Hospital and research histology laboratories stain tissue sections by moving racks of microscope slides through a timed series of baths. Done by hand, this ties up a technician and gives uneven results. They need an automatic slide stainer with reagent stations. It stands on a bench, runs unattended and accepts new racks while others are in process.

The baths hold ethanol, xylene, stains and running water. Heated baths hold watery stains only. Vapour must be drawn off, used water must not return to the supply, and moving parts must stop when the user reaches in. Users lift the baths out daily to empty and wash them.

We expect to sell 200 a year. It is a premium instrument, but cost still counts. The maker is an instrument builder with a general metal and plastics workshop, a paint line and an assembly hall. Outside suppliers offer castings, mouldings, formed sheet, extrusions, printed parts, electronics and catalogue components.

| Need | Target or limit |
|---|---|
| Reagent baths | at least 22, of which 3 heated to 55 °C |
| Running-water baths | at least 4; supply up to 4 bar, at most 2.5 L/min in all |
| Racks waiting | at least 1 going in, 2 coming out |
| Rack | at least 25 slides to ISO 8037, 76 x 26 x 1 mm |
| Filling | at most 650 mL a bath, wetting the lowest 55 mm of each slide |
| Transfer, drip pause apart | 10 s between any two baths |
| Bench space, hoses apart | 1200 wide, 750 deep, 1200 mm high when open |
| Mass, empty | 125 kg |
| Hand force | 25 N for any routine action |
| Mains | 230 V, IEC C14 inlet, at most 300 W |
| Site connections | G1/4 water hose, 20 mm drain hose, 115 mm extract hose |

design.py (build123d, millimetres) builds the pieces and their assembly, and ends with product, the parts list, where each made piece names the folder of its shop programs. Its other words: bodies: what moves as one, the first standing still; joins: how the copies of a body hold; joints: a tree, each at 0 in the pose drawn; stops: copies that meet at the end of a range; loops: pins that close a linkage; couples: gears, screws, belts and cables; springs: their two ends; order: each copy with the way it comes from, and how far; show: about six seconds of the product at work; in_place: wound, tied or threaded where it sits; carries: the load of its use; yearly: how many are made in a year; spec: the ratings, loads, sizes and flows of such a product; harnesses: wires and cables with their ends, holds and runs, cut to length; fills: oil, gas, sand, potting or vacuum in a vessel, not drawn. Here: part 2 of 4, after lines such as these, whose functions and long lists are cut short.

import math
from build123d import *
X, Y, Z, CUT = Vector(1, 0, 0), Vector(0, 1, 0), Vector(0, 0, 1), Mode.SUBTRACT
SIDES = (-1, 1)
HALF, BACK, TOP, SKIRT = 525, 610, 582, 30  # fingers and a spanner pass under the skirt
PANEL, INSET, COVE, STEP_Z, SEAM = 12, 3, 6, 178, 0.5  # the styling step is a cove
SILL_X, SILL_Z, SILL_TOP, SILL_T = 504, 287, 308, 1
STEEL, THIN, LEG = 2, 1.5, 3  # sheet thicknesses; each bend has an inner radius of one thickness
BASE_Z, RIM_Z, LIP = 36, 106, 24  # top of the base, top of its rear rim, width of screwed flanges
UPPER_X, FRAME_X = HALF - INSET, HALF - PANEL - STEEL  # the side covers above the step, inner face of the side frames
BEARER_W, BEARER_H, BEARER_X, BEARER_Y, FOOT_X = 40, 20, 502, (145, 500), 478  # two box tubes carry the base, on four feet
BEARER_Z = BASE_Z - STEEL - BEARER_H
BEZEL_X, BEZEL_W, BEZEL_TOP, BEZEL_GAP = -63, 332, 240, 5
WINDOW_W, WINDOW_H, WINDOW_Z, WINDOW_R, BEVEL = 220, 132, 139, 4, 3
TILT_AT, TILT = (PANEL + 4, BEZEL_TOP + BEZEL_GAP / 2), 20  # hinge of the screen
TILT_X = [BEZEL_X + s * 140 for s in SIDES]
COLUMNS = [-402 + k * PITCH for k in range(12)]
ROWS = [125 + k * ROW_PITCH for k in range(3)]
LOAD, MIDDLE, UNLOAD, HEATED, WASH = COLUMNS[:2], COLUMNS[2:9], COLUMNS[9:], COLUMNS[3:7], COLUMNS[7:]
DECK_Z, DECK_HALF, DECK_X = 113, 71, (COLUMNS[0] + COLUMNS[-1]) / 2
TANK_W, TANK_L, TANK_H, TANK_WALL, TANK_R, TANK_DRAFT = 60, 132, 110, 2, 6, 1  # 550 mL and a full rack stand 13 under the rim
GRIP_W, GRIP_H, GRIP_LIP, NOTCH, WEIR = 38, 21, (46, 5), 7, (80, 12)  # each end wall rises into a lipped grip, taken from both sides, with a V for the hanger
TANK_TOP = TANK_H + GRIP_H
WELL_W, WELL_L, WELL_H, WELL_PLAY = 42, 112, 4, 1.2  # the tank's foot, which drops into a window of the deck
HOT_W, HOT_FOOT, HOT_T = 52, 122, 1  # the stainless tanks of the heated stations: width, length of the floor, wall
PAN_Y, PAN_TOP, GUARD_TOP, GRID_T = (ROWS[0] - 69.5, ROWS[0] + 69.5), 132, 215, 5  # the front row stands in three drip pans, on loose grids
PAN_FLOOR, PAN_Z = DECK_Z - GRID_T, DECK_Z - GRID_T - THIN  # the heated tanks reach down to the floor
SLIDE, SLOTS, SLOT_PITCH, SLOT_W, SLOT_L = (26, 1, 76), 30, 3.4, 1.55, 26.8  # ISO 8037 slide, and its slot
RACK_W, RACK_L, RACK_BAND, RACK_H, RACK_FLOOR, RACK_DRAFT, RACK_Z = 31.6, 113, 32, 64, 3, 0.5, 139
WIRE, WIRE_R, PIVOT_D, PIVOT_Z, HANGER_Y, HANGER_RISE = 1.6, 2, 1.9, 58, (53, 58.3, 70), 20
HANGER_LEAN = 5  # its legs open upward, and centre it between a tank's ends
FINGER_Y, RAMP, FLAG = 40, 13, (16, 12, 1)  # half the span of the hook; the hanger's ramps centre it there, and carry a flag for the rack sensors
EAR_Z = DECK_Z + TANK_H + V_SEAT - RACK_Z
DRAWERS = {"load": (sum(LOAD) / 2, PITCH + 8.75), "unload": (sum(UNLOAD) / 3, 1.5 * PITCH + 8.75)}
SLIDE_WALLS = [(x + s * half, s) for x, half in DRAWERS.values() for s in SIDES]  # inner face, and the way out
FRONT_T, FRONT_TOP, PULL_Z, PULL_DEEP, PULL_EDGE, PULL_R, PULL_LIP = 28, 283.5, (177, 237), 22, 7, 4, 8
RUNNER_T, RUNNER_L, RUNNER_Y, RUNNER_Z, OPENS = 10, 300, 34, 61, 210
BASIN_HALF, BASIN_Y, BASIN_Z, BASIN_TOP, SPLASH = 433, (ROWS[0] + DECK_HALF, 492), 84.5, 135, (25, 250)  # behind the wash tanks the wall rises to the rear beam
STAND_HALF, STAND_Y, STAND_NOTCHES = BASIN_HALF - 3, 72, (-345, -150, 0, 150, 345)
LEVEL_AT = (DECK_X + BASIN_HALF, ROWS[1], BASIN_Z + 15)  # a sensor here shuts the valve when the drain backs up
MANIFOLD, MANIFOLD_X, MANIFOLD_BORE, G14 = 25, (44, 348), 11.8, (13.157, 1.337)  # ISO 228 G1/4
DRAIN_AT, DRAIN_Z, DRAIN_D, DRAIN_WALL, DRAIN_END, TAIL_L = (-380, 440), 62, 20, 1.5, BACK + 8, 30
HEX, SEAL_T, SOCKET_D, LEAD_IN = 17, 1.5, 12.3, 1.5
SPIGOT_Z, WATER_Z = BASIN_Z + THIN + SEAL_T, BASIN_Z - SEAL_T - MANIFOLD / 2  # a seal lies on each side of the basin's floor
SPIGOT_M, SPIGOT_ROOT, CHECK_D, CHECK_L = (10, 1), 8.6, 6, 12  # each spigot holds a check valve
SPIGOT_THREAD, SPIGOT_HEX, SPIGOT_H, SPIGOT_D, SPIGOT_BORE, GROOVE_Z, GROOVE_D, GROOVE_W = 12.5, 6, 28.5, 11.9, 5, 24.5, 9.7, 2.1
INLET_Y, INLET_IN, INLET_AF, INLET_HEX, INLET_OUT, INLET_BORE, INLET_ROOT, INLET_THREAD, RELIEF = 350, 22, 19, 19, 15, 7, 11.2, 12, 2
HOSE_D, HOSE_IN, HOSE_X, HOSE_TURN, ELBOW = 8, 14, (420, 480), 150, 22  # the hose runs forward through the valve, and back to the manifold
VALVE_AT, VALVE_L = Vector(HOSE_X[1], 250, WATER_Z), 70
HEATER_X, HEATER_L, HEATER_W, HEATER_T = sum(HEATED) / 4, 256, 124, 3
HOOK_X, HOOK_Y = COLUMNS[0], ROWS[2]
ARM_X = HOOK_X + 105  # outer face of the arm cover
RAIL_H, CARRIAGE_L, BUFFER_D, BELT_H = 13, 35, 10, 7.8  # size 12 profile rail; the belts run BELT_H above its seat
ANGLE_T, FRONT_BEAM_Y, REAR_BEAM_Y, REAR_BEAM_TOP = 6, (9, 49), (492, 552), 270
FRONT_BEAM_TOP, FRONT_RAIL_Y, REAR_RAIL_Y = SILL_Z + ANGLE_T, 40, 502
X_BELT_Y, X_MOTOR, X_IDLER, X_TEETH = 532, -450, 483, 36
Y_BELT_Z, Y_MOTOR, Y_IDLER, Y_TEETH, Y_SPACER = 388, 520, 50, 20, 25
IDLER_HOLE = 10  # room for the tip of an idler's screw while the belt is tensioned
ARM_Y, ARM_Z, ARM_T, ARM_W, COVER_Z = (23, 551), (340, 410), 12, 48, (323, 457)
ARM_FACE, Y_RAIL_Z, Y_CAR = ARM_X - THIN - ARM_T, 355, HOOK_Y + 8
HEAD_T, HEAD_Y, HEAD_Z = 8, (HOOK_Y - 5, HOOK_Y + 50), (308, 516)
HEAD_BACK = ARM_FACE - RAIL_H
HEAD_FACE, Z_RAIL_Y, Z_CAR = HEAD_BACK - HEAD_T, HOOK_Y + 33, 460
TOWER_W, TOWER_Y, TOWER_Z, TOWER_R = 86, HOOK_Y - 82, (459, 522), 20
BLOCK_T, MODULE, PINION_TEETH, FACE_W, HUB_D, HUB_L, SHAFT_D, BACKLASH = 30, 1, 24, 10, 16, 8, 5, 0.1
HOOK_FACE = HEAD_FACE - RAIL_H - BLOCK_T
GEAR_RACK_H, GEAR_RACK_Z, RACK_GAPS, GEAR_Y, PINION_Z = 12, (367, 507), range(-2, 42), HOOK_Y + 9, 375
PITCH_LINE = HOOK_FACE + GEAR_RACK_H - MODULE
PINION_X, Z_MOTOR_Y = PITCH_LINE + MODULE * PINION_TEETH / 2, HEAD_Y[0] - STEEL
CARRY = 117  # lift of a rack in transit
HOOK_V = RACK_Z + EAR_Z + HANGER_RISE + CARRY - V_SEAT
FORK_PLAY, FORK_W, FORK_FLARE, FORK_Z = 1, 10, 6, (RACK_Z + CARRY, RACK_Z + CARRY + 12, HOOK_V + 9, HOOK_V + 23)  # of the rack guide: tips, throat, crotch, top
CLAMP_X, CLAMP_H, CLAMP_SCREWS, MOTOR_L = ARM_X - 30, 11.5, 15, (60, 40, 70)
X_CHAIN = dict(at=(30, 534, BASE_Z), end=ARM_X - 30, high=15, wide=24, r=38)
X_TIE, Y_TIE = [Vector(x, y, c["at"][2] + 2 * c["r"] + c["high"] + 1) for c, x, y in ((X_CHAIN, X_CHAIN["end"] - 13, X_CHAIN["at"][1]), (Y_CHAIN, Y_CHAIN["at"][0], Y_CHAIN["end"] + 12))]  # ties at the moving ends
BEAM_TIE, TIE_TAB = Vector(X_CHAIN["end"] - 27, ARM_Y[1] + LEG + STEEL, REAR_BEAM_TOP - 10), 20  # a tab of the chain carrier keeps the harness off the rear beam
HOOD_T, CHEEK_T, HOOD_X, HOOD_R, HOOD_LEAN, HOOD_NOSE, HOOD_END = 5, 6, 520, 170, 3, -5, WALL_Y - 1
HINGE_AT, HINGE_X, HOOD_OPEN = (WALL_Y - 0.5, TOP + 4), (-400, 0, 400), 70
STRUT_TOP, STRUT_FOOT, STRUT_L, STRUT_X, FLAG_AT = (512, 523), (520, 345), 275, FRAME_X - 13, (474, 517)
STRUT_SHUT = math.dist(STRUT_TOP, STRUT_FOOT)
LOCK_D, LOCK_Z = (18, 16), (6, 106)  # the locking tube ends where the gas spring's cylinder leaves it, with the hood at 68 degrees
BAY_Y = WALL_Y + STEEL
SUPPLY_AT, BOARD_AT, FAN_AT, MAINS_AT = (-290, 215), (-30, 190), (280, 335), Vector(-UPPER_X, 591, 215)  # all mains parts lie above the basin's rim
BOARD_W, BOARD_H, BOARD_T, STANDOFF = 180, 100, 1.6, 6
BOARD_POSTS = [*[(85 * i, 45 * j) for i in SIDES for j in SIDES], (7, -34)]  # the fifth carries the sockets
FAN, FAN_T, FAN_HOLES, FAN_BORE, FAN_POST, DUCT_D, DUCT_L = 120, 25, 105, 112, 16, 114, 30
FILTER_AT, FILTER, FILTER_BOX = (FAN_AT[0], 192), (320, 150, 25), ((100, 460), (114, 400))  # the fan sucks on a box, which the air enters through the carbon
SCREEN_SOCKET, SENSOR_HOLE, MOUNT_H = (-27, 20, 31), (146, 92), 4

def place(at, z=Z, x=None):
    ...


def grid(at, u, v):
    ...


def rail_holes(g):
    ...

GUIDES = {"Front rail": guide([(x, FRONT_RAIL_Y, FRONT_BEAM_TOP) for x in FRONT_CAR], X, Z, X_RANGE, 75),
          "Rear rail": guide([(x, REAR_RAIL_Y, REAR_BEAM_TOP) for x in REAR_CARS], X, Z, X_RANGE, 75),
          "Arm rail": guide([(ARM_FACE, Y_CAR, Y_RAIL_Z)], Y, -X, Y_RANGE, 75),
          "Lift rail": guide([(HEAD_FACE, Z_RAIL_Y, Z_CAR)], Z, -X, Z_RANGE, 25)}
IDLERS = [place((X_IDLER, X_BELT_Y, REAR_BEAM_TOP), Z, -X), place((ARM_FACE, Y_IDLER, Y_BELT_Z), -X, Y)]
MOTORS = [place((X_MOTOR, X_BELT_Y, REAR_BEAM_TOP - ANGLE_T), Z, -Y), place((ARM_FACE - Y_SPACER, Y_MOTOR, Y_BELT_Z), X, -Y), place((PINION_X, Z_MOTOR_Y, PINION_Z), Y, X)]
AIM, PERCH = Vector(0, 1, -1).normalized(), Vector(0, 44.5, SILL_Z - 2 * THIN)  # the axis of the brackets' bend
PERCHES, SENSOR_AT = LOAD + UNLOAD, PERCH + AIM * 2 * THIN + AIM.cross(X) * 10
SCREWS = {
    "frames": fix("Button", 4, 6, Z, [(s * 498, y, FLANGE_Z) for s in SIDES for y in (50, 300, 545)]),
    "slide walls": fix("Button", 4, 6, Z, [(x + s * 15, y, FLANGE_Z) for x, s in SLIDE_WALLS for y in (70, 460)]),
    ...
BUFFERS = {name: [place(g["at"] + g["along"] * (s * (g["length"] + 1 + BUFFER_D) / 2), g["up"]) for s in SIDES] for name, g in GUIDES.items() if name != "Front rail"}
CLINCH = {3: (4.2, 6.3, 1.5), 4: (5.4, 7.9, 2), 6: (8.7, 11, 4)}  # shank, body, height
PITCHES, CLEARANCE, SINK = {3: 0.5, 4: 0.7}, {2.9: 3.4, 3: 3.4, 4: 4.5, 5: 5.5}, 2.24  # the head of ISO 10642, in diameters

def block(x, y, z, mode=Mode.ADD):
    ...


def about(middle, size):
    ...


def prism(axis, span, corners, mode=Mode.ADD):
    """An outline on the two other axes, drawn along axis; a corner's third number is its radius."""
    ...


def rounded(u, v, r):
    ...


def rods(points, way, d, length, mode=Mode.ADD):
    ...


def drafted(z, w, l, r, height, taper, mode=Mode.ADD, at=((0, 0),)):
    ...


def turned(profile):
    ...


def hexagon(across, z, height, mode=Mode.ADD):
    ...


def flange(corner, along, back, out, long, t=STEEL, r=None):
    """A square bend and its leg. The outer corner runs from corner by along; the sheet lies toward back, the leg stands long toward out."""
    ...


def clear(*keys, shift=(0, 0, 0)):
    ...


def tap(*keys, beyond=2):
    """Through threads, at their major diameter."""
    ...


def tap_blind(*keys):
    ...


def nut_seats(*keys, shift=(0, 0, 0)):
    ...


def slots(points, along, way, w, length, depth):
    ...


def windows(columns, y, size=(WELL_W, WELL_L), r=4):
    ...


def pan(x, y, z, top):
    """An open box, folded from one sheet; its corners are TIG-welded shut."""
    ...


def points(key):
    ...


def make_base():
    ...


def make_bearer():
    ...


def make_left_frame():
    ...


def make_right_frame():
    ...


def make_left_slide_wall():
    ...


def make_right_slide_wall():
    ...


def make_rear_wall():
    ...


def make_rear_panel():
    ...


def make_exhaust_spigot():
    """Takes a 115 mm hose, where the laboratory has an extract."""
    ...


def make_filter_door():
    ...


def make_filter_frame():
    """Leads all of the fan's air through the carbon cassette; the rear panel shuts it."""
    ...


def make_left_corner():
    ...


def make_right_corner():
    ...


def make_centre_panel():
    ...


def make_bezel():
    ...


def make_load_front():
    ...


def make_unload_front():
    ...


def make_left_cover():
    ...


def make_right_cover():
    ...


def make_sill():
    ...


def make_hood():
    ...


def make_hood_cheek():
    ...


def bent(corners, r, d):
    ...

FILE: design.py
def make_basin():
    x = about(DECK_X, 2 * BASIN_HALF)
    with BuildPart() as basin:
        pan(x, BASIN_Y, BASIN_Z, BASIN_TOP)
        prism("y", (BASIN_Y[1] - THIN, BASIN_Y[1]), rounded((SPLASH[0], x[1] - 6), (BASIN_TOP - 6, SPLASH[1]), 3))
        rods([LEVEL_AT], -X, 10.5, THIN, CUT)
        rods([(c, ROWS[2], BASIN_Z) for c in WASH], Z, 10.5, THIN, CUT)
        rods([(*DRAIN_AT, BASIN_Z)], Z, DRAIN_D - 2 * DRAIN_WALL, THIN, CUT)
        clear("basin")
    return basin.part


def make_row_stand():
    """Locates a row of twelve tanks, and lifts out of the basin for cleaning."""
    floor = BASIN_Z + THIN
    with BuildPart() as stand:
        block(about(0, 2 * STAND_HALF), about(0, 2 * STAND_Y - 4 * STEEL), (DECK_Z - STEEL, DECK_Z))
        for s in SIDES:
            flange((-STAND_HALF, s * STAND_Y, DECK_Z), X * 2 * STAND_HALF, -Y * s, -Z, DECK_Z - floor)
        slots([(x, -STAND_Y, floor) for x in STAND_NOTCHES], Z, Y, 20, 28, 2 * STAND_Y)
        windows([c - DECK_X for c in COLUMNS], 0)
    return stand.part


def tub(top, bottom, w, l, r, floor_r, mode=Mode.ADD):
    with BuildPart(mode=Mode.PRIVATE) as body:
        drafted(top, w, l, r, bottom - top, TANK_DRAFT)
        fillet(body.edges().group_by(Axis.Z)[0], floor_r)
    add(body.part, mode=mode)


def tank_outside():
    tub(TANK_TOP, 0, TANK_W, TANK_L, TANK_R, 3)
    tub(0, -WELL_H, WELL_W, WELL_L, 4, 2)
    for s in SIDES:
        block(about(0, GRIP_LIP[0]), (s * (TANK_L / 2 - 1), s * (TANK_L / 2 + GRIP_LIP[1])), (TANK_TOP - TANK_WALL - 0.5, TANK_TOP))


def seat_of_hanger():
    half = [(NOTCH, TANK_H + NOTCH), (NOTCH + 2, TANK_TOP - 4), (NOTCH + 2, TANK_TOP)]
    prism("y", (-TANK_L, TANK_L), [(0, TANK_H), *half, *[(-x, z) for x, z in half[::-1]]], CUT)


def make_tank(wash=False):
    w, slope = TANK_WALL, 2 * math.tan(math.radians(TANK_DRAFT))
    with BuildPart() as tank:
        tank_outside()
        tub(TANK_TOP, w, TANK_W - 2 * w, TANK_L - 2 * w, TANK_R - w, 1, CUT)
        tub(w, w - WELL_H, WELL_W - 2 * w, WELL_L - 2 * w, 4 - w, 1, CUT)
        for s in SIDES:  # down to the rim, but for the grips
            prism("y", about(0, TANK_L), [(s * (GRIP_W / 2 + 1), TANK_H, 2), (s * TANK_W, TANK_H), (s * TANK_W, TANK_TOP), (s * GRIP_W / 2, TANK_TOP)], CUT)
        seat_of_hanger()
        if wash:  # weirs in both sides, and the socket that slips over the spigot's O-ring
            prism("x", about(0, TANK_W), [(-WEIR[0] / 2 - 2, TANK_H), (-WEIR[0] / 2, TANK_H - WEIR[1], 3), (WEIR[0] / 2, TANK_H - WEIR[1], 3), (WEIR[0] / 2 + 2, TANK_H)], CUT)
            with Locations((0, 0, w - WELL_H)):
                Cone(SOCKET_D / 2 + w, SOCKET_D / 2 + w - 3.5 * slope, 7, align=(Align.CENTER, Align.CENTER, Align.MIN))
            rods([(0, 0, -WELL_H)], Z, SOCKET_D, 10, CUT)
            with Locations((0, 0, -WELL_H)):
                Cone(SOCKET_D / 2 + 0.8, SOCKET_D / 2, LEAD_IN, align=(Align.CENTER, Align.CENTER, Align.MIN), mode=CUT)
    return tank.part


def make_wash_tank():
    return make_tank(True)


HOT_LEAN = (TANK_L - HOT_FOOT) / 2 / (TANK_TOP + GRID_T)  # the ends open upward


def hot_end(z):
    return HOT_FOOT / 2 + (z + GRID_T) * HOT_LEAN


def make_heated_tank():
    """Floor and ends in one strip; the sides are TIG-welded to its edges."""
    t, tip, lip = HOT_T, TANK_L / 2 + GRIP_LIP[1], TANK_TOP - HOT_T
    half = [(HOT_FOOT / 2, -GRID_T, 2 * t), (hot_end(lip), lip, t), (tip, lip), (tip, TANK_TOP), (hot_end(TANK_TOP) - (w := t * math.hypot(1, HOT_LEAN)), TANK_TOP, 2 * t), (hot_end(t - GRID_T) - w, t - GRID_T, t)]
    with BuildPart() as tank:
        prism("x", about(0, HOT_W - 2 * t), [*half, *[(-y, *rest) for y, *rest in half[::-1]]])
        for s in SIDES:
            prism("y", (-TANK_L, TANK_L), [(s * GRIP_W / 2, TANK_H), (s * HOT_W, TANK_H), (s * HOT_W, TANK_TOP), (s * GRIP_W / 2, TANK_TOP)], CUT)
        seat_of_hanger()
    return tank.part


def make_heated_tank_side():
    with BuildPart() as side:
        prism("x", about(0, HOT_T), [(-hot_end(TANK_H), TANK_H), (-HOT_FOOT / 2, -GRID_T, 2 * HOT_T), (HOT_FOOT / 2, -GRID_T, 2 * HOT_T), (hot_end(TANK_H), TANK_H)])
    return side.part


SLOT_Y = [SLOT_PITCH * (k - (SLOTS - 1) / 2) for k in range(SLOTS)]


def make_slide_rack(drilled=True):
    inside = 2 * SLOT_Y[-1] + SLOT_W
    with BuildPart() as rack:
        drafted(0, RACK_W, RACK_L, 2, RACK_H, RACK_DRAFT)
        drafted(RACK_BAND, RACK_W + 1, RACK_L - 5, 0, RACK_H, -RACK_DRAFT, CUT)
        drafted(0, SLOT_L - 5, inside - 2 * SLOT_W, 0, RACK_BAND, -RACK_DRAFT, CUT)
        drafted(0, SLOT_L, SLOT_W, 0, RACK_BAND, -RACK_DRAFT, CUT, [(0, y) for y in SLOT_Y])
        drafted(0, SLIDE[0] - 2, SLOT_W, 0, RACK_BAND, -RACK_DRAFT, CUT, [(0, s * (SLOT_Y[-1] + SLOT_PITCH)) for s in SIDES])  # cores out the ends; too short for a slide
        block((-4, 4), about(0, inside + 2), (0, RACK_FLOOR))
        prism("y", (-RACK_L, RACK_L), [(-RACK_W / 2, RACK_BAND), (-6, RACK_H), (6, RACK_H), (RACK_W / 2, RACK_BAND), (RACK_W, RACK_H + 1), (-RACK_W, RACK_H + 1)], CUT)
        if drilled:
            rods([(0, -RACK_L, PIVOT_Z)], Y, PIVOT_D, 2 * RACK_L, CUT)
    return rack.part


BAR_Y, BAR_Z = FINGER_Y + 1.5, EAR_Z + HANGER_RISE
EAR_Y = HANGER_Y[1] + (EAR_Z - PIVOT_Z) * math.tan(math.radians(HANGER_LEAN))
HANGER = [(HANGER_Y[0], PIVOT_Z), (HANGER_Y[1], PIVOT_Z), (EAR_Y, EAR_Z), (HANGER_Y[2], EAR_Z), (HANGER_Y[2], BAR_Z - RAMP), (BAR_Y + RAMP, BAR_Z - RAMP), (BAR_Y, BAR_Z)]


def make_hanger():
    with BuildPart() as hanger:
        bent([Vector(0, -y, z) for y, z in HANGER] + [Vector(0, y, z) for y, z in HANGER[::-1]], WIRE_R, WIRE)
    return hanger.part


def make_hanger_flag():
    return make_box(about(0, FLAG[0]), about(0, FLAG[1]), (WIRE / 2, WIRE / 2 + FLAG[2]))


# Water
def make_manifold():
    with BuildPart() as manifold:
        block(MANIFOLD_X, about(0, MANIFOLD), about(0, MANIFOLD))
        rods([(MANIFOLD_X[0], 0, 0)], X, MANIFOLD_BORE, MANIFOLD_X[1], CUT)
        for x, way in zip(MANIFOLD_X, (X, -X)):
            rods([(x, 0, 0)], way, G14[0], 12, CUT)
        rods([(x, 0, 0) for x in WASH], Z, SPIGOT_M[0], MANIFOLD, CUT)
    return manifold.part


def make_spigot():
    r, bore, root, crest, groove = SPIGOT_D / 2, SPIGOT_BORE / 2, SPIGOT_ROOT / 2, SPIGOT_M[0] / 2, about(GROOVE_Z, GROOVE_W)
    with BuildPart() as spigot:
        turned([(bore, -SPIGOT_THREAD), (root, -SPIGOT_THREAD), (crest, crest - root - SPIGOT_THREAD), (crest, -RELIEF), (root, -RELIEF), (root, 0), (r, 0), (r, groove[0]), (GROOVE_D / 2, groove[0]),
                (GROOVE_D / 2, groove[1]), (r, groove[1]), (r, SPIGOT_H - 1), (r - 0.6, SPIGOT_H), (bore, SPIGOT_H)])
        hexagon(HEX, 0, SPIGOT_HEX)
        rods([(0, 0, 0)], Z, SPIGOT_BORE, SPIGOT_HEX, CUT)
        rods([(0, 0, -SPIGOT_THREAD)], Z, CHECK_D, CHECK_L, CUT)
    return spigot.part


def make_water_inlet():
    """A bulkhead: a nut clamps the frame against its hexagon, which stands proud of the cover for a spanner."""
    r, root, end = G14[0] / 2, INLET_ROOT / 2, INLET_HEX + INLET_OUT
    with BuildPart() as inlet:
        turned([(0, -INLET_IN), (r - 1, -INLET_IN), (r, 1 - INLET_IN), (r, -RELIEF), (root, -RELIEF), (root, 0), (r, 0), (r, end - 1), (r - 1, end), (0, end)])
        hexagon(INLET_AF, 0, INLET_HEX)
        rods([(0, 0, -INLET_IN)], Z, INLET_BORE, INLET_IN + end, CUT)
    return inlet.part


def drain_tube(length):
    """Along z from its square end, with a mitre at the other."""
    with BuildPart() as tube:
        rods([(0, 0, 0)], Z, DRAIN_D, length + DRAIN_D)
        rods([(0, 0, 0)], Z, DRAIN_D - 2 * DRAIN_WALL, length + DRAIN_D, CUT)
        split(bisect_by=Plane((0, 0, length), z_dir=(1, 0, 1)), keep=Keep.BOTTOM)
    return tube.part


def make_drain_neck():
    return drain_tube(BASIN_Z - DRAIN_Z)


def make_drain_pipe():
    return drain_tube(DRAIN_END - DRAIN_AT[1])


def make_drain_plate():
    """Takes the hose's pull off the basin, and shuts the slot in the base's rim."""
    with BuildPart() as plate:
        prism("y", (BACK, BACK + STEEL), rounded(about(DRAIN_AT[0], 64), about(DRAIN_Z, 40), 4))
        rods([(DRAIN_AT[0], BACK, DRAIN_Z)], Y, DRAIN_D + 0.1, STEEL, CUT)
        clear("drain")
    return plate.part


# Gantry
def buffer_holes(name, depth):
    rods([b.position for b in BUFFERS[name]], -GUIDES[name]["up"], 3, depth, CUT)


def make_front_beam():
    with BuildPart() as beam:
        block((-SILL_X, SILL_X), FRONT_BEAM_Y, (SILL_Z, FRONT_BEAM_TOP))
        block((-SILL_X, SILL_X), (FRONT_BEAM_Y[0], FRONT_BEAM_Y[0] + ANGLE_T), (SILL_Z, SILL_TOP - SILL_T))
        clear("front beam")
        tap("Front rail", "perches", beyond=3)
        tap_blind("sill")
    return beam.part


def make_sensor_bracket():  # its front edge lies in the gap over the drawer
    r, leg = 2 * THIN, AIM.cross(X) * 17
    with BuildPart() as bracket:
        with BuildSketch(Plane.YZ) as section:
            with BuildLine():
                for radius in (THIN, r):
                    RadiusArc((PERCH.Y, PERCH.Z + radius), tuple(PERCH + AIM * radius)[1:], radius)
                Polyline(*[tuple(PERCH + p)[1:] for p in (AIM * r, AIM * r + leg, AIM * THIN + leg, AIM * THIN)])
                Line((PERCH.Y, SILL_Z - THIN), (PERCH.Y, SILL_Z))
            make_face()
        extrude(section.sketch, 11, both=True)
        block((-20, 20), (30.5, PERCH.Y - 4), (SILL_Z - THIN, SILL_Z))
        block((-11, 11), (30.5, PERCH.Y), (SILL_Z - THIN, SILL_Z))
        rods([SENSOR_AT + X * 6 * s for s in SIDES], -AIM, 3, THIN, CUT)
        clear("perches", shift=(PERCHES[0], 0, 0))
    return bracket.part


def make_rear_beam():
    x, low = about(0, 2 * FRAME_X - 8), REAR_BEAM_TOP - ANGLE_T
    with BuildPart() as beam:
        block(x, REAR_BEAM_Y, (low, REAR_BEAM_TOP))
        block(x, (REAR_BEAM_Y[0], REAR_BEAM_Y[0] + ANGLE_T), (REAR_BEAM_TOP - 40, REAR_BEAM_TOP))
        rods([MOTORS[0].position], Z, 22.1, ANGLE_T, CUT)
        rods([(ARM_X - 112, X_BELT_Y, low)], Z, 16, ANGLE_T, CUT)  # for the home sensor's lead
        rods([IDLERS[0].position], -Z, IDLER_HOLE, ANGLE_T, CUT)
        clear("rear beam", "x motor")
        tap("Rear rail", "x idler", "x home", "basin", beyond=3)
        buffer_holes("Rear rail", ANGLE_T)
    return beam.part


def make_front_leg():
    y, z = ARM_Y[0] - LEG, FRONT_BEAM_TOP + RAIL_H
    with BuildPart() as leg:
        block((ARM_X - ARM_W, ARM_X - THIN), (y, ARM_Y[0]), (z + 2 * LEG, ARM_Z[1]))
        flange((ARM_X - ARM_W, y, z), X * (ARM_W - THIN), Z, Y, 35, LEG)
        clear("legs", "front foot")
    return leg.part


def make_rear_leg():
    y, z, x = ARM_Y[1] + LEG, REAR_BEAM_TOP + RAIL_H, (ARM_X - ARM_W, ARM_X + 14)
    with BuildPart() as leg:
        block(x, (ARM_Y[1], y), (z + 2 * LEG, COVER_Z[1]))
        flange((x[0], y, z), X * (x[1] - x[0]), Z, -Y, 20, LEG)
        prism("z", (z, z + LEG), rounded((ARM_X - 75, x[1]), (REAR_RAIL_Y - 16, y - 14), 3))
        clear("legs", "rear foot", "x clamp")
        tap("carrier")
    return leg.part


def make_arm_beam():
    with BuildPart() as beam:
        block((ARM_FACE, ARM_FACE + ARM_T), ARM_Y, ARM_Z)
        rods([IDLERS[1].position], X, IDLER_HOLE, ARM_T, CUT)
        clear("y motor")
        tap("Arm rail", "y idler", "y home", "arm cover", beyond=10)
        tap_blind("legs", "y chain")
        buffer_holes("Arm rail", ARM_T)
    return beam.part


def make_arm_cover():
    nose, shoulder = ARM_Y[0] - 7, COVER_Z[1] - 2 * THIN
    with BuildPart() as cover:
        block((ARM_X - THIN, ARM_X), (nose + 2 * THIN, ARM_Y[1]), (COVER_Z[0], shoulder))
        flange((ARM_X, nose + 2 * THIN + 1, COVER_Z[1]), Y * (ARM_Y[1] - nose - 2 * THIN - 1), -Z, -X, 23, THIN)
        flange((ARM_X, nose, COVER_Z[0]), Z * (shoulder - COVER_Z[0]), Y, -X, ARM_W, THIN)
        block((ARM_X - ARM_W, ARM_X - 2 * THIN - 1), (nose, nose + THIN), (SILL_TOP + 3, COVER_Z[1]))
        clear("arm cover")
    return cover.part


def make_chain_carrier():
    y, z, x = ARM_Y[1] + LEG + STEEL, X_TIE.Z, about(X_CHAIN["end"], 36)
    with BuildPart() as carrier:
        block(x, (y - STEEL, y), (z + 2 * STEEL, 320))
        flange((x[0], y, z), X * 36, Z, -Y, 36)
        prism("y", (y - STEEL, y), rounded((BEAM_TIE.X - TIE_TAB / 2, X_CHAIN["end"]), about(BEAM_TIE.Z, TIE_TAB), 3))
        for at, along, way in ((X_TIE, X, Z), (BEAM_TIE, Z, -Y)):
            slots([at + way.cross(along) * 4.5 * s for s in SIDES], along, way, 2.4, 5, STEEL)  # for a cable tie
        rods([X_TIE + X * 18], Z, CLEARANCE[3], STEEL, CUT)  # for the chain's end link
        clear("carrier")
    return carrier.part


def make_idler_plate():
    """Slides in its slot to tension a belt."""
    with BuildPart() as plate:
        prism("z", (0, LEG), rounded((-8, 41), (-7, 7), 3))
        rods([(0, 0, 0)], Z, 4, LEG, CUT)
        slots([(27, 0, 0)], X, Z, CLEARANCE[4], 20, LEG)
    return plate.part


def make_belt_clamp():
    """The belt's ends lie in the toothed slot, which the carriage plate shuts."""
    with BuildPart() as clamp:
        block((-15, 15), (-3.3, 9.5), (0, CLAMP_H))
        block((-15, 15), (-0.45, 1.1), (0, 8.5), CUT)
        with Locations((0, 0.9, 4.25)), GridLocations(2, 1, 15, 1):
            Box(0.8, 1.2, 8.5)
        rods([(s * CLAMP_SCREWS / 2, 5.5, 0) for s in SIDES], Z, 2.3, CLAMP_H, CUT)
    return clamp.part


def make_head_plate():
    with BuildPart() as plate:
        block((HEAD_FACE, HEAD_BACK), HEAD_Y, HEAD_Z)
        clear("head", "y clamp")
        tap("Lift rail", "z home", beyond=6)
        tap_blind("lift bracket", "tower", "guide")
        buffer_holes("Lift rail", HEAD_T)
    return plate.part


def make_lift_bracket():
    """Holds the lift motor, and the moving end of the arm's chain; its slots set the mesh."""
    top, y = Y_TIE.Z + STEEL, (Z_MOTOR_Y, HEAD_Y[0])
    left, right, neck = PINION_X - 21, HEAD_BACK + 1.5, HEAD_FACE - 12
    with BuildPart() as bracket:
        prism("y", y, [(right, 325, 2), (right, 338), (right - 2, 340), (right - 2, 405), (right, 407), (right, top - 2 * STEEL), (neck, top - 2 * STEEL), (neck, 420), (left, 398, 3), (left, 352, 3), (neck, 325, 2)])
        flange((neck, y[1], top), X * (right - neck), -Z, -Y, 20)
        prism("z", (top - STEEL, top), [(neck, y[1] - 20), (right, y[1] - 20), (ARM_X - 3, y[1] - 30, 2), (ARM_X - 3, y[1] - 55, 2), (neck, y[1] - 55, 2)])
        rods([MOTORS[2].position], Y, 22.1, STEEL, CUT)
        slots([Y_TIE - X * 3.5], Y, Z, 2.4, 5, STEEL)  # for a cable tie
        rods([Y_TIE - Y * 18], Z, CLEARANCE[3], STEEL, CUT)  # for the chain's end link
        slots(points("lift bracket"), X, Y, CLEARANCE[3], 4.6, STEEL)
        clear("z motor")
    return bracket.part


def make_lift_block():
    with BuildPart() as spacer:
        block((HOOK_FACE, HOOK_FACE + BLOCK_T), about(Z_RAIL_Y, 30), about(Z_CAR, 25))
        clear("hook")
    return spacer.part


def make_hook():
    """Two fingers take a hanger in their V-notches."""
    x, flat, low, high = HOOK_FACE - STEEL, FINGER_Y - 2 * STEEL, HOOK_V - 5, HOOK_V + 30
    with BuildPart() as hook:
        prism("x", (x, HOOK_FACE), [(HOOK_Y - flat, low), (HOOK_Y + flat, low), (HOOK_Y + flat, Z_CAR - 35), (Z_RAIL_Y + 15, Z_CAR - 15), (Z_RAIL_Y + 15, Z_CAR + 15, 3), (GEAR_Y + 8, GEAR_RACK_Z[1], 3), (GEAR_Y - 8, GEAR_RACK_Z[1], 3),
                                    (GEAR_Y - 8, high + 30), (HOOK_Y - flat, high + 4)])
        for s in SIDES:
            y = HOOK_Y + s * FINGER_Y
            flange((HOOK_FACE, y, low), Z * (high - low), -Y * s, -X, 12)
            prism("y", (y, y - s * STEEL), [(HOOK_FACE - 12, low), (HOOK_X - 7, low, 2), (HOOK_X - 7, HOOK_V + 3), (HOOK_X - 3, HOOK_V + 3), (HOOK_X, HOOK_V), (HOOK_X + 7, HOOK_V + 7), (HOOK_FACE - 12, high)])
        clear("hook", "gear rack")
    return hook.part


def make_rack_guide():
    """Two forks on the head. The raised rack is drawn up between their prongs, so that it can't swing while the gantry runs."""
    tips, throat, crotch, top = FORK_Z
    inner, half = (RACK_W + FORK_PLAY) / 2, HEAD_Y[1] - HOOK_Y
    outer, web = inner + FORK_W, top - 80
    prong = [(inner, crotch, 5), (inner, throat, 5), (inner + FORK_FLARE, tips, 1), (outer, tips, 1)]
    with BuildPart() as forks:
        block(about(HOOK_X - outer - 1.5 * STEEL, STEEL), about(HOOK_Y, 2 * (half - STEEL)), (web, top))
        for s in SIDES:
            arm = [(outer, top - 66, 3), (HEAD_BACK - HOOK_X, top - 66, 3), (HEAD_BACK - HOOK_X, top, 3)] if s > 0 else [(outer, top, 3)]
            outline = [(-outer, top), *[(-x, *rest) for x, *rest in prong[::-1]], *prong, *arm]
            prism("y", (HOOK_Y + s * half, HOOK_Y + s * (half + STEEL)), [(HOOK_X + x, *rest) for x, *rest in outline])
            flange((HOOK_X - outer - 2 * STEEL, HOOK_Y + s * (half + STEEL), web), Z * (top - web), -Y * s, X, 3 * STEEL)
        clear("guide")
    return forks.part


def make_pinion():
    pitch, base = MODULE * PINION_TEETH / 2, MODULE * PINION_TEETH / 2 * math.cos(math.radians(20))
    involute = lambda r: (a := math.acos(min(base / r, 1))) and math.tan(a) - a
    half = lambda r: (math.pi * MODULE - 2 * BACKLASH) / (4 * pitch) + involute(pitch) - involute(r)
    flank = [(r, half(r)) for r in (pitch - 1.25 * MODULE, base, pitch - 0.4 * MODULE, pitch, pitch + 0.5 * MODULE, pitch + MODULE)]
    tooth = [(r, -a) for r, a in flank] + flank[::-1]
    with BuildPart() as pinion:
        prism("z", (HUB_L, HUB_L + FACE_W), [(r * math.cos(t := a + math.tau * k / PINION_TEETH), r * math.sin(t)) for k in range(PINION_TEETH) for r, a in tooth])
        rods([(0, 0, 0)], Z, HUB_D, HUB_L)
        rods([(0, 0, 0)], Z, SHAFT_D, HUB_L + FACE_W, CUT)
        rods([(0, 0, HUB_L / 2)], Y, 3, HUB_D, CUT)  # the set screw bears on the shaft's flat
    return pinion.part


def make_gear_rack():
    step, lean = math.pi * MODULE, math.tan(math.radians(20)) * MODULE
    gap = [(-step / 4 - lean, MODULE), (-step / 4 + 1.25 * lean, -1.25 * MODULE), (step / 4 - 1.25 * lean, -1.25 * MODULE), (step / 4 + lean, MODULE)]
    with BuildPart() as rack:
        line = [(PITCH_LINE + h, PINION_Z + k * step + u) for k in RACK_GAPS for u, h in gap]
        prism("y", about(GEAR_Y, FACE_W), [(HOOK_FACE, GEAR_RACK_Z[0]), (PITCH_LINE + MODULE, GEAR_RACK_Z[0]), *line, (PITCH_LINE + MODULE, GEAR_RACK_Z[1]), (HOOK_FACE, GEAR_RACK_Z[1])])
        tap_blind("gear rack")
    return rack.part


def make_tower_cover():
    x, rear, r = ARM_X - TOWER_W, HEAD_Y[1] + THIN, TOWER_R - THIN
    with BuildPart() as cover:
        block((x, ARM_X), (TOWER_Y + TOWER_R, rear - 2 * THIN), (TOWER_Z[1] - THIN, TOWER_Z[1]))
        flange((x, TOWER_Y, TOWER_Z[1]), X * TOWER_W, Y, -Z, TOWER_Z[1] - TOWER_Z[0], THIN, r)
        flange((x, rear, TOWER_Z[1]), X * TOWER_W, -Y, -Z, TOWER_Z[1] - TOWER_Z[0], THIN)
        clear("tower", "cheeks")
    return cover.part


def make_tower_cheek(s):
    x, y, top, rear = ARM_X + (s - 1) * TOWER_W / 2, TOWER_Y + THIN, TOWER_Z[1] - THIN - 0.3, HEAD_Y[1] - 0.3
    with BuildPart() as cheek:
        prism("x", (x, x - s * THIN), [(y + 2 * THIN, TOWER_Z[0]), (rear, TOWER_Z[0]), (rear, top, 2), (y + 2 * THIN, top, 16)])
        flange((x, y, TOWER_Z[0]), Z * (TOWER_Z[1] - TOWER_R - TOWER_Z[0]), Y, -X * s, LIP, THIN)
        nut_seats("cheeks")
    return cheek.part


def make_left_tower_cheek():
    return make_tower_cheek(-1)


def make_right_tower_cheek():
    return make_tower_cheek(1)


def make_control_board():
    with BuildPart() as board:
        block(about(0, BOARD_W), about(0, BOARD_H), (0, BOARD_T))
        rods(BOARD_POSTS, Z, 3.2, BOARD_T, CUT)
    return board.part


# Bought parts
def make_screw(name):
    d, length = next(s[1:3] for group in SCREWS.values() for s in group if s[0] == name)
    r, kind = d / 2, name.split()[0]
    head = {"Button": [(r, 0), (0.95 * d, 0), (0.95 * d, 0.1 * d), (0.75 * d, 0.38 * d), (0.4 * d, 0.55 * d)], "Cap": [(r, 0), (0.75 * d + 0.5, 0), (0.75 * d + 0.5, d)],
            "Countersunk": [(r, -0.62 * d), (SINK * r, 0)], "Tapping": [(r, 0), (0.95 * d, 0), (0.95 * d, 0.5 * d), (0.6 * d, 0.8 * d)]}[kind]
    with BuildPart() as screw:
        turned([(0, -length), (r, -length), *head, (0, head[-1][1])])
        hexagon(0.62 * d, head[-1][1], -0.35 * d, CUT)
    return screw.part


def make_round(*steps, bore=0):
    """Steps of (diameter, from z, to z) about a bore."""
    with BuildPart() as part:
        for d, low, high in steps:
            rods([(0, 0, low)], Z, d, high - low)
        if bore:
            rods([(0, 0, -100)], Z, bore, 200, CUT)
    return part.part


def make_box(x, y, z):
    with BuildPart() as part:
        block(x, y, z)
    return part.part


def make_clinch_nut(d):
    shank, body, height = CLINCH[d]
    return make_round((shank, -0.9, 0), (body, 0, height), bore=d)


def rail_section(length, play, mode=Mode.ADD):
    half = [(6, -play), (6, 3.6), (5, 4.6), (5, 5.4), (6, 6.4), (6, 8 + play)]
    prism("x", about(0, length), [(y + play, z) for y, z in half] + [(-y - play, z) for y, z in half[::-1]], mode)


def make_rail(name):
    """The long rails are screwed at every third hole, from end to end; only these holes are drawn."""
    g = GUIDES[name]
    with BuildPart() as rail:
        rail_section(g["length"], 0)
        with Locations(*[((p - g["at"]).dot(g["along"]), 0, 8) for p in rail_holes(g)]):
            CounterBoreHole(1.75, 3, 4.5)
    return rail.part


def make_carriage():
    with BuildPart() as carriage:
        block(about(0, 22), about(0, 27), (3, RAIL_H))
        block(about(0, CARRIAGE_L), about(0, 26), (3, RAIL_H - 0.5))
        rail_section(CARRIAGE_L, 0.05, CUT)
        rods(grid((0, 0, RAIL_H), X * 15, Y * 20), -Z, 3, 3.5, CUT)
    return carriage.part


def make_motor(length, pins=4):
    with BuildPart() as motor:
        block(about(0, 42.3), about(0, 42.3), (-length, 0))
        chamfer(motor.edges().filter_by(Axis.Z), 4.5)
        rods([(0, 0, 0)], Z, 22, 2)
        rods([(0, 0, -8)], Z, 5.1, 10, CUT)
        block(about(0, 2.5 * pins + 2.6), (-22, -15.5), about(6 - length, 6), CUT)  # JST XH
        rods(grid((0, 0, 0), X * 31, Y * 31), -Z, 3, 4.5, CUT)
    return motor.part


def make_motor_shaft():
    with BuildPart() as shaft:
        rods([(0, 0, -7.9)], Z, 4.98, 31.9)
        block((-3, 3), (2, 3), (4, 24), CUT)
    return shaft.part


def make_pulley(teeth, hub):
    """GT2; the belt runs about z = 0. Teeth left off."""
    d = 2 * teeth / math.pi - 0.5
    with BuildPart() as pulley:
        add(make_round((d + 3.8, -4.3, -3.5), (d, -3.5, 3.5), (d + 3.8, 3.5, 4.3), *[(16, 4.3, 11.5)] * hub, bore=5))
        if hub:
            rods([(0, 0, 8)], Y, 3, 8, CUT)
    return pulley.part


def make_belt(teeth, centres):
    """GT2, 6 wide, cut from the roll and shut by its clamp; drawn as its endless cord layer."""
    with BuildPart() as belt:
        with BuildSketch(), Locations((centres / 2, 0)):
            SlotCenterToCenter(centres, 2 * teeth / math.pi + 0.75)
            SlotCenterToCenter(centres, 2 * teeth / math.pi - 0.5, mode=CUT)
        extrude(amount=3, both=True)
    return belt.part


def make_chain(end, high, wide, r):
    """The fixed end lies at the origin, the loop toward +x, the moving end at x = end."""
    bend, wall = max(end, 0) + 20, 0.12 * high
    with BuildPart() as chain:
        for shrink, width, mode in ((0, wide, Mode.ADD), (wall, wide - 4, CUT)):
            outer, inner = r + high / 2 - shrink, r - high / 2 + shrink
            with BuildSketch(Plane.XZ.shift_origin((0, 0, r + high / 2))):
                with BuildLine():
                    Polyline((bend, -outer), (0, -outer), (0, -inner), (bend, -inner))
                    Polyline((bend, outer), (end, outer), (end, inner), (bend, inner))
                    for radius in (outer, inner):
                        CenterArc((bend, 0), radius, -90, 180)
                make_face()
            extrude(amount=width / 2, both=True, mode=mode)
        link, bar = round(4 * high / 3), 0.2 * high
        for x in range(round(bend), round(end) + link, -link):  # windows between the links' cross bars
            block((x - link + bar / 2, x - bar / 2), about(0, wide - 4), (2 * r, 2 * r + high), CUT)
        with Locations(*[Pos(bend, 0, r + high / 2) * Rot(0, 30 * k - 75, 0) * Pos(r, 0, 0) for k in range(6)]):
            Box(2 * high, wide - 4, 0.36 * r, mode=CUT)
        block((end, bend + r + high), about(0, wide / 2), (2 * r + 2 * wall, 2 * r + high), CUT)  # the outer bars are split, to press the cables in
        block((-18, 0), about(0, wide), (0, 2))
        rods([(-12, 0, 0)], Z, CLEARANCE[3], 2, CUT)
    return chain.part


def make_sensor():
    with BuildPart() as sensor:
        block((-10, 10), (-6, 6), (0, 8))
        with Locations((-6, 0, 8)):
            CounterBoreHole(1.6, 3, 3.2)
        rods([(0, 0, 7.7)], Z, 5, 1, CUT)  # the face that senses
        block((5.2, 10), about(0, 8.1), about(4, 4.8), CUT)  # JST PH, 3 pins
    return sensor.part


def make_level_sensor():
    with BuildPart() as sensor:
        turned([(0, -14), (3.5, -10), (5, -10), (5, 0), (6, 0), (6, 20), (0, 20)])
        hexagon(HEX, 0, 5)
        block(about(0, 8.1), about(0, 4.8), (15.2, 20), CUT)  # JST PH, 3 pins
    return sensor.part

def make_heating_pad():
    """It hangs under z = 0; the block holds thermostat, fuse and socket."""
    with BuildPart() as pad:
        block(about(0, HEATER_L - 26), about(0, HEATER_W - 16), (-2, 0))
        block(about(0, 30), about(0, 24), (-12, -2))
        block(about(0, 16.1), about(0, 8.8), (-12, -4.5), CUT)  # JST VH, 4 pins
    return pad.part


def make_carbon_filter():
    """The door presses it on its seal by two ribs, which it is also pulled out by."""
    with BuildPart() as cassette:
        block(about(0, FILTER[0]), about(0, FILTER[1]), (0, FILTER[2]))
        block(about(0, FILTER[0] - 20), about(0, FILTER[1] - 24), (FILTER[2] - 1, FILTER[2]), CUT)
        for s in SIDES:
            block((s * FILTER[0] / 2, s * (FILTER[0] / 2 - 4)), about(0, FILTER[1]), (FILTER[2], BACK - BAY_Y))
    return cassette.part


def make_foot():
    with BuildPart() as foot:
        hexagon(24, 0, 8)
        rods([(0, 0, 8)], Z, 8, 20)
    return foot.part


def make_nut(across, height, bore):
    with BuildPart() as nut:
        hexagon(across, 0, height)
        rods([(0, 0, 0)], Z, bore, height, CUT)
    return nut.part


def make_tie_mount():
    with BuildPart() as mount:
        block(about(0, 12.5), about(0, 12.5), (0, 1))
        block(about(0, 9), about(0, 6), (1, MOUNT_H))
        block(about(0, 4), about(0, 6), (1, 2.6), CUT)
    return mount.part


def make_runner(inner):
    """Along y from its front end, on the wall z = 0; a lug of the fixed rail runs in a groove of the other."""
    with BuildPart() as runner:
        block((-9.5, 9.5), (0, RUNNER_L), (3.3, RUNNER_T)) if inner else block((-13.5, 13.5), (0, RUNNER_L), (0, 9))
        prism("y", (0, RUNNER_L), [(-10, 3.3), (10, 3.3), (11.5, 5), (11.5, 6.5), (9.5, 8), (-9.5, 8), (-11.5, 6.5), (-11.5, 5)] if inner else
              [(-10.1, 3.2), (10.1, 3.2), (11.6, 5), (11.6, 6.55), (9.6, 8.1), (9.6, 9), (-9.6, 9), (-9.6, 8.1), (-11.6, 6.55), (-11.6, 5)], Mode.ADD if inner else CUT)
        block((-3, 3), (9, 16 + OPENS), (3.3, 5.5), CUT) if inner else block((-2.5, 2.5), (10, 16), (3.2, 5.2))
        rods([(0, y, RUNNER_T if inner else 3.2) for y in ((35, 265) if inner else (60, 280))], -Z, 4, 3.6, CUT)
    return runner.part


def make_catch():
    with BuildPart() as catch:
        block((-7.5, 7.5), (0, 14), (0, 13))
        block((-16, 16), (4, 14), (0, 3))
        rods([(s * 12, 8.8, 0) for s in SIDES], Z, 3.5, 3, CUT)
    return catch.part


def make_strike():
    with BuildPart() as strike:
        block((-16, 16), (-1.2, 0), (2, 14))
        rods([(s * 12, 0, 8) for s in SIDES], -Y, 3.2, 1.2, CUT)
    return strike.part


def make_leaf(fixed, length, reach, holes_at, stop=0):
    """A hinge's leaf on z = 0, its pin along x at z = 4; the fixed one lies toward +y and carries the pin."""
    s, third = (1 if fixed else -1), length / 3
    with BuildPart() as leaf:
        block(about(0, length), (s * 4.2, s * reach), (0, STEEL))
        for x in [(-length / 2, -third / 2 - 0.1), (third / 2 + 0.1, length / 2)] if fixed else [about(0, third)]:
            rods([(x[0], 0, 4)], X, 7.6, x[1] - x[0])
            block(x, (s * 1.5, s * 5), (0.4, STEEL))
        if stop:  # a heel that lands on the other leaf
            with Locations(Location((0, 0, 4), (stop, 0, 0))), Locations((0, 7, 0)):
                Box(third, 12, 4)
        rods([(-length / 2, 0, 4)], X, 4 if fixed else 4.1, length, Mode.ADD if fixed else CUT)
        rods([(k * holes_at[0], s * holes_at[1], 0) for k in SIDES], Z, 4.3, STEEL, CUT)
    return leaf.part


def socket(z):
    with Locations((0, 0, z)):
        Sphere(6.5)
        Sphere(4.1, mode=CUT)
    block((-7, -2), (-7, 7), about(z, 14), CUT)


def make_strut_rod():
    """Along z from the lower ball; the studs come from -x."""
    with BuildPart() as rod:
        socket(0)
        rods([(0, 0, 5)], Z, 6, 124)
        rods([(0, 0, 124)], Z, 11.8, 5)
    return rod.part


def make_strut_tube():
    mouth = 124 - (STRUT_L - STRUT_SHUT)
    with BuildPart() as tube:
        socket(STRUT_SHUT)
        rods([(0, 0, STRUT_SHUT - 17)], Z, 8, 12)
        rods([(0, 0, mouth - 12)], Z, 15, STRUT_SHUT - 4 - mouth)
        rods([(0, 0, mouth)], Z, 12, 135 - mouth, CUT)
        rods([(0, 0, 0)], Z, 6.1, mouth, CUT)
    return tube.part


def make_locking_tube():
    """Along z from the lower ball. Drawn straight; a spring in its foot tips it under the cylinder's end."""
    with BuildPart() as tube:
        rods([(0, 0, LOCK_Z[0])], Z, LOCK_D[0], LOCK_Z[1] - LOCK_Z[0])
        rods([(0, 0, LOCK_Z[0] + 4)], Z, LOCK_D[1], LOCK_Z[1], CUT)
        rods([(0, 0, 0)], Z, 6, LOCK_Z[1], CUT)
    return tube.part


def make_ball_stud(male):
    with BuildPart() as stud:
        add(make_round((6, -6 if male else -4, 0), (4.3, 0, 9)))
        hexagon(8, 0 if male else -4, 3 if male else 7)
        if not male:
            rods([(0, 0, -4)], Z, 5, 6.5, CUT)
        with Locations((0, 0, 9)):
            Sphere(4)
    return stud.part


def make_screen():
    """Its face looks to -y; the bezel's back lies on y = 0."""
    with BuildPart() as screen:
        prism("y", (0, -5), rounded(about(0, WINDOW_W - 1), about(0, WINDOW_H - 1), WINDOW_R))
        block(about(0, WINDOW_W + 14), (0, 20), about(0, WINDOW_H + 16))
        block(about(0, WINDOW_W + 42), (0, STEEL), about(0, 124))
        block(about(0, WINDOW_W - 9), (-5, -4), about(0, WINDOW_H - 9), CUT)
        block(about(SCREEN_SOCKET[0], 12.6), (SCREEN_SOCKET[1] - 5.5, SCREEN_SOCKET[1]), about(SCREEN_SOCKET[2], 6), CUT)  # JST XH, 4 pins
        rods(grid((0, 0, 0), X * (WINDOW_W + 30), Z * 110), Y, CLEARANCE[4], STEEL, CUT)
    return screen.part


def make_valve():
    """Push-in ports along y, the coil on top, on a foot; the seat inside is left undrawn."""
    floor = BASE_Z - WATER_Z
    with BuildPart() as valve:
        rods([(0, -VALVE_L / 2, 0)], Y, 16, VALVE_L)
        block((-12, 12), (-20, 20), (-12, 14))
        block((-12, 6), (-20, 20), (floor, -12))
        block((-32, -12), (-20, 20), (floor, floor + STEEL))
        block((-15, 15), (-15, 15), (14, 50))
        for s in SIDES:
            block(about(s * 6, 0.8), (15, 24), about(40, 6.3))
            rods([(0, s * VALVE_L / 2, 0)], -Y * s, HOSE_D, HOSE_IN, CUT)
        rods([(0, -VALVE_L / 2, 0)], Y, HOSE_D - 2, VALVE_L, CUT)
        clear("valve", shift=VALVE_AT)
    return valve.part


def make_elbow():
    """Its thread opens toward +z, its push-in port toward +x."""
    with BuildPart() as elbow:
        hexagon(HEX, 8, ELBOW - 8)
        rods([(0, 0, -7)], Z, 14, 15)
        rods([(0, 0, 0)], X, 13, ELBOW)
        rods([(0, 0, ELBOW)], -Z, G14[0], 11, CUT)
        rods([(ELBOW, 0, 0)], -X, HOSE_D, HOSE_IN, CUT)
        rods([(0, 0, -3.5)], Z, INLET_BORE, ELBOW, CUT)
        rods([(0, 0, 0)], X, HOSE_D - 2, ELBOW, CUT)
    return elbow.part


def make_hose(*corners):
    with BuildPart() as hose:
        with BuildLine(mode=Mode.PRIVATE) as path:
            FilletPolyline(*corners, radius=28) if corners[2:] else Line(*corners)
        with BuildSketch(Plane(corners[0], z_dir=-Y)) as section:
            Circle(HOSE_D / 2)
            Circle(HOSE_D / 2 - 1, mode=CUT)
        sweep(section.sketch, path.wire())
    return hose.part


def make_hose_tail():
    with BuildPart() as tail:
        r, bore = DRAIN_D / 2, DRAIN_D / 2 - DRAIN_WALL
        turned([(bore, 0), (r, 0), *[p for z in (9, 16, 23) for p in ((r, z), (r + 1, z))], (r - 0.4, TAIL_L), (bore, TAIL_L)])
    return tail.part


def make_fitting(length, thread, bore):
    with BuildPart() as fitting:
        hexagon(HEX, 0, length)
        rods([(0, 0, -9)], Z, G14[0], 9 + length + thread)
        if bore:
            rods([(0, 0, -9)], Z, bore, 9 + length + thread, CUT)
    return fitting.part


def make_o_ring(root, cord):
    with BuildPart() as ring:
        Torus((root + cord) / 2, cord / 2)
    return ring.part


def make_supply():
    """The terminals lie in the step at +x."""
    with BuildPart() as supply:
        block(about(0, 215), about(0, 115), (0, 30))
        block((90.5, 108), (-48, 48), (14, 30), CUT)
        rods(grid((0, 0, 0), X * 150, Y * 50), Z, 4, 4, CUT)
    return supply.part


def make_mains_inlet():
    with BuildPart() as inlet:
        block(about(0, 51.5), about(0, 31), (0, 3))
        block(about(0, 47.3), about(0, 27.3), (-24, 0))
        for s in SIDES:
            block((s * 23.6, s * 24.3), (-5, 5), (-5, -STEEL))  # snaps
        prism("z", (3, -14), [(-22, -12), (-10, -12), (-6, -8), (-6, 8), (-10, 12), (-22, 12)], CUT)
        for x, y in ((-16, -7), (-16, 7), (-12, 0)):
            block(about(x, 4), about(y, 2), (-14, 0))
        block((7, 21), (-9.5, 9.5), (3, 4.5))  # rocker
        for x in (-14, 4, 18):
            block(about(x, 4.8), about(0, 0.8), (-32, -24))
    return inlet.part


def make_fan():
    with BuildPart() as fan:
        prism("z", (0, FAN_T), rounded(about(0, FAN), about(0, FAN), 5))
        rods([(0, 0, 0)], Z, FAN_BORE, FAN_T, CUT)
        with Locations(*grid((0, 0, FAN_T), X * FAN_HOLES, Y * FAN_HOLES)):
            CounterSinkHole(2.15, 2 * SINK, counter_sink_angle=90)
        rods([(0, 0, 1)], Z, 42, FAN_T - 1)
        with PolarLocations(0, 4):
            with Locations((38, 0, FAN_T - 1)):
                Box(40, 4, 2)
        with PolarLocations(36, 7), Locations(Location((0, 0, 11), (40, 0, 0))):
            Box(34, 20, 1.2)
    return fan.part


# Copies
def each(shape, places):
    return [(p if isinstance(p, Location) else Pos(p)) * shape for p in places]


def screws(name):
    return each(make_screw(name), [place(s[4], s[3]) for group in SCREWS.values() for s in group if s[0] == name])


def seat(name):
    return place(GUIDES[name]["at"], GUIDES[name]["up"], GUIDES[name]["along"])


def carriages(name):
    return each(make_carriage(), [place(c, GUIDES[name]["up"], GUIDES[name]["along"]) for c in GUIDES[name]["cars"]])


HERE = Location()
TANKS = [(x, y, DECK_Z) for y, others in zip(ROWS, (HEATED, (), WASH)) for x in COLUMNS if x not in others]
HOT_TANKS, LIFTED = [Vector(x, ROWS[0], DECK_Z) for x in HEATED], 4
RACKS = [(HOOK_X, HOOK_Y, RACK_Z + CARRY), (LOAD[0], ROWS[0], RACK_Z), (UNLOAD[0], ROWS[0], RACK_Z), (COLUMNS[5], ROWS[1], RACK_Z)]
SLIDES = [Vector(RACKS[0]) + (0, y, RACK_FLOOR) for y in SLOT_Y] + [Vector(RACKS[1]) + (0, SLOT_Y[10], RACK_FLOOR)]
PULLEYS = [place((X_MOTOR, X_BELT_Y, REAR_BEAM_TOP + BELT_H), Z, -Y), place((ARM_FACE - BELT_H, Y_MOTOR, Y_BELT_Z), -X, Y), place((PINION_X, GEAR_Y - FACE_W / 2 - HUB_L, PINION_Z), Y, X)]
RUNNERS = [place((x, RUNNER_Y, RUNNER_Z), -X * s, Z * s) for x, s in SLIDE_WALLS]
CATCHES = [(x, FRONT_T + 1.2, BASE_Z) for x, half in DRAWERS.values()]
STRUT_WAY = (Vector(0, *STRUT_TOP) - Vector(0, *STRUT_FOOT)).normalized()
STRUTS = [place((s * STRUT_X, *STRUT_FOOT), STRUT_WAY, -X * s) for s in SIDES]
TILTS = [place((x, PANEL, TILT_AT[1]), Y, -X) for x in TILT_X]
HINGES = [(x, HINGE_AT[0], TOP) for x in HINGE_X]
SCREEN, HEATER, LEVEL = Pos(BEZEL_X, PANEL, WINDOW_Z), Pos(HEATER_X, ROWS[0], PAN_Z - HEATER_T), place(Vector(LEVEL_AT) + X * SEAL_T, X, Y)
FLAGS = [place(Vector(at) + (0, s * (BAR_Y + RAMP / 2), BAR_Z - RAMP / 2), (0, s, 1), X) for at in RACKS for s in SIDES]
ELBOWS = [Vector(HOSE_X[1], INLET_Y, WATER_Z), Vector(HOSE_X[0], ROWS[2], WATER_Z)]
PORTS = [*[at - Y * (ELBOW - HOSE_IN) for at in ELBOWS], *[VALVE_AT + Y * s * (VALVE_L / 2 - HOSE_IN) for s in SIDES]]  # where the hoses bottom
CHECKED = HOSE_X[0] - ELBOW - MANIFOLD_X[1]  # length of the backflow guard


def bay(at, y=0, x=X):
    return place((at[0], BAY_Y + y, at[1]), Y, x)


def make_grommet(d, bore):
    return make_round((d + 4, -STEEL - 2, -STEEL), (d, -STEEL, 0), (d + 4, 0, 2), bore=bore)


if __name__ == "__main__":
    assembly = Compound(children=[
        HERE * make_base(),  # Base-1
        *each(make_bearer(), [(0, y, BEARER_Z) for y in BEARER_Y]),  # Bearer
        HERE * make_left_frame(),  # Left frame-1
        HERE * make_right_frame(),  # Right frame-1
        *each(make_left_slide_wall(), [(x, 0, 0) for x, s in SLIDE_WALLS if s < 0]),  # Left slide wall
        *each(make_right_slide_wall(), [(x, 0, 0) for x, s in SLIDE_WALLS if s > 0]),  # Right slide wall
        HERE * make_rear_wall(),  # Rear wall-1
        HERE * make_rear_panel(),  # Rear panel-1
        HERE * make_filter_door(),  # Filter door-1
        place((FAN_AT[0], BACK + THIN, FAN_AT[1]), Y) * make_exhaust_spigot(),  # Exhaust spigot-1
        place((0, 0, 0), Y, X) * make_filter_frame(),  # Filter frame-1
        HERE * make_left_corner(),  # Left corner-1
        HERE * make_right_corner(),  # Right corner-1
        HERE * make_centre_panel(),  # Centre panel-1
        HERE * make_bezel(),  # Bezel-1
        HERE * make_load_front(),  # Load front-1
        HERE * make_unload_front(),  # Unload front-1
        HERE * make_left_cover(),  # Left cover-1
        HERE * make_right_cover(),  # Right cover-1
        HERE * make_sill(),  # Sill-1
        HERE * make_hood(),  # Hood-1
        *each(make_hood_cheek(), [place((x, 0, 0), X, Y) for x in (-HOOD_X, HOOD_X - CHEEK_T)]),  # Hood cheek
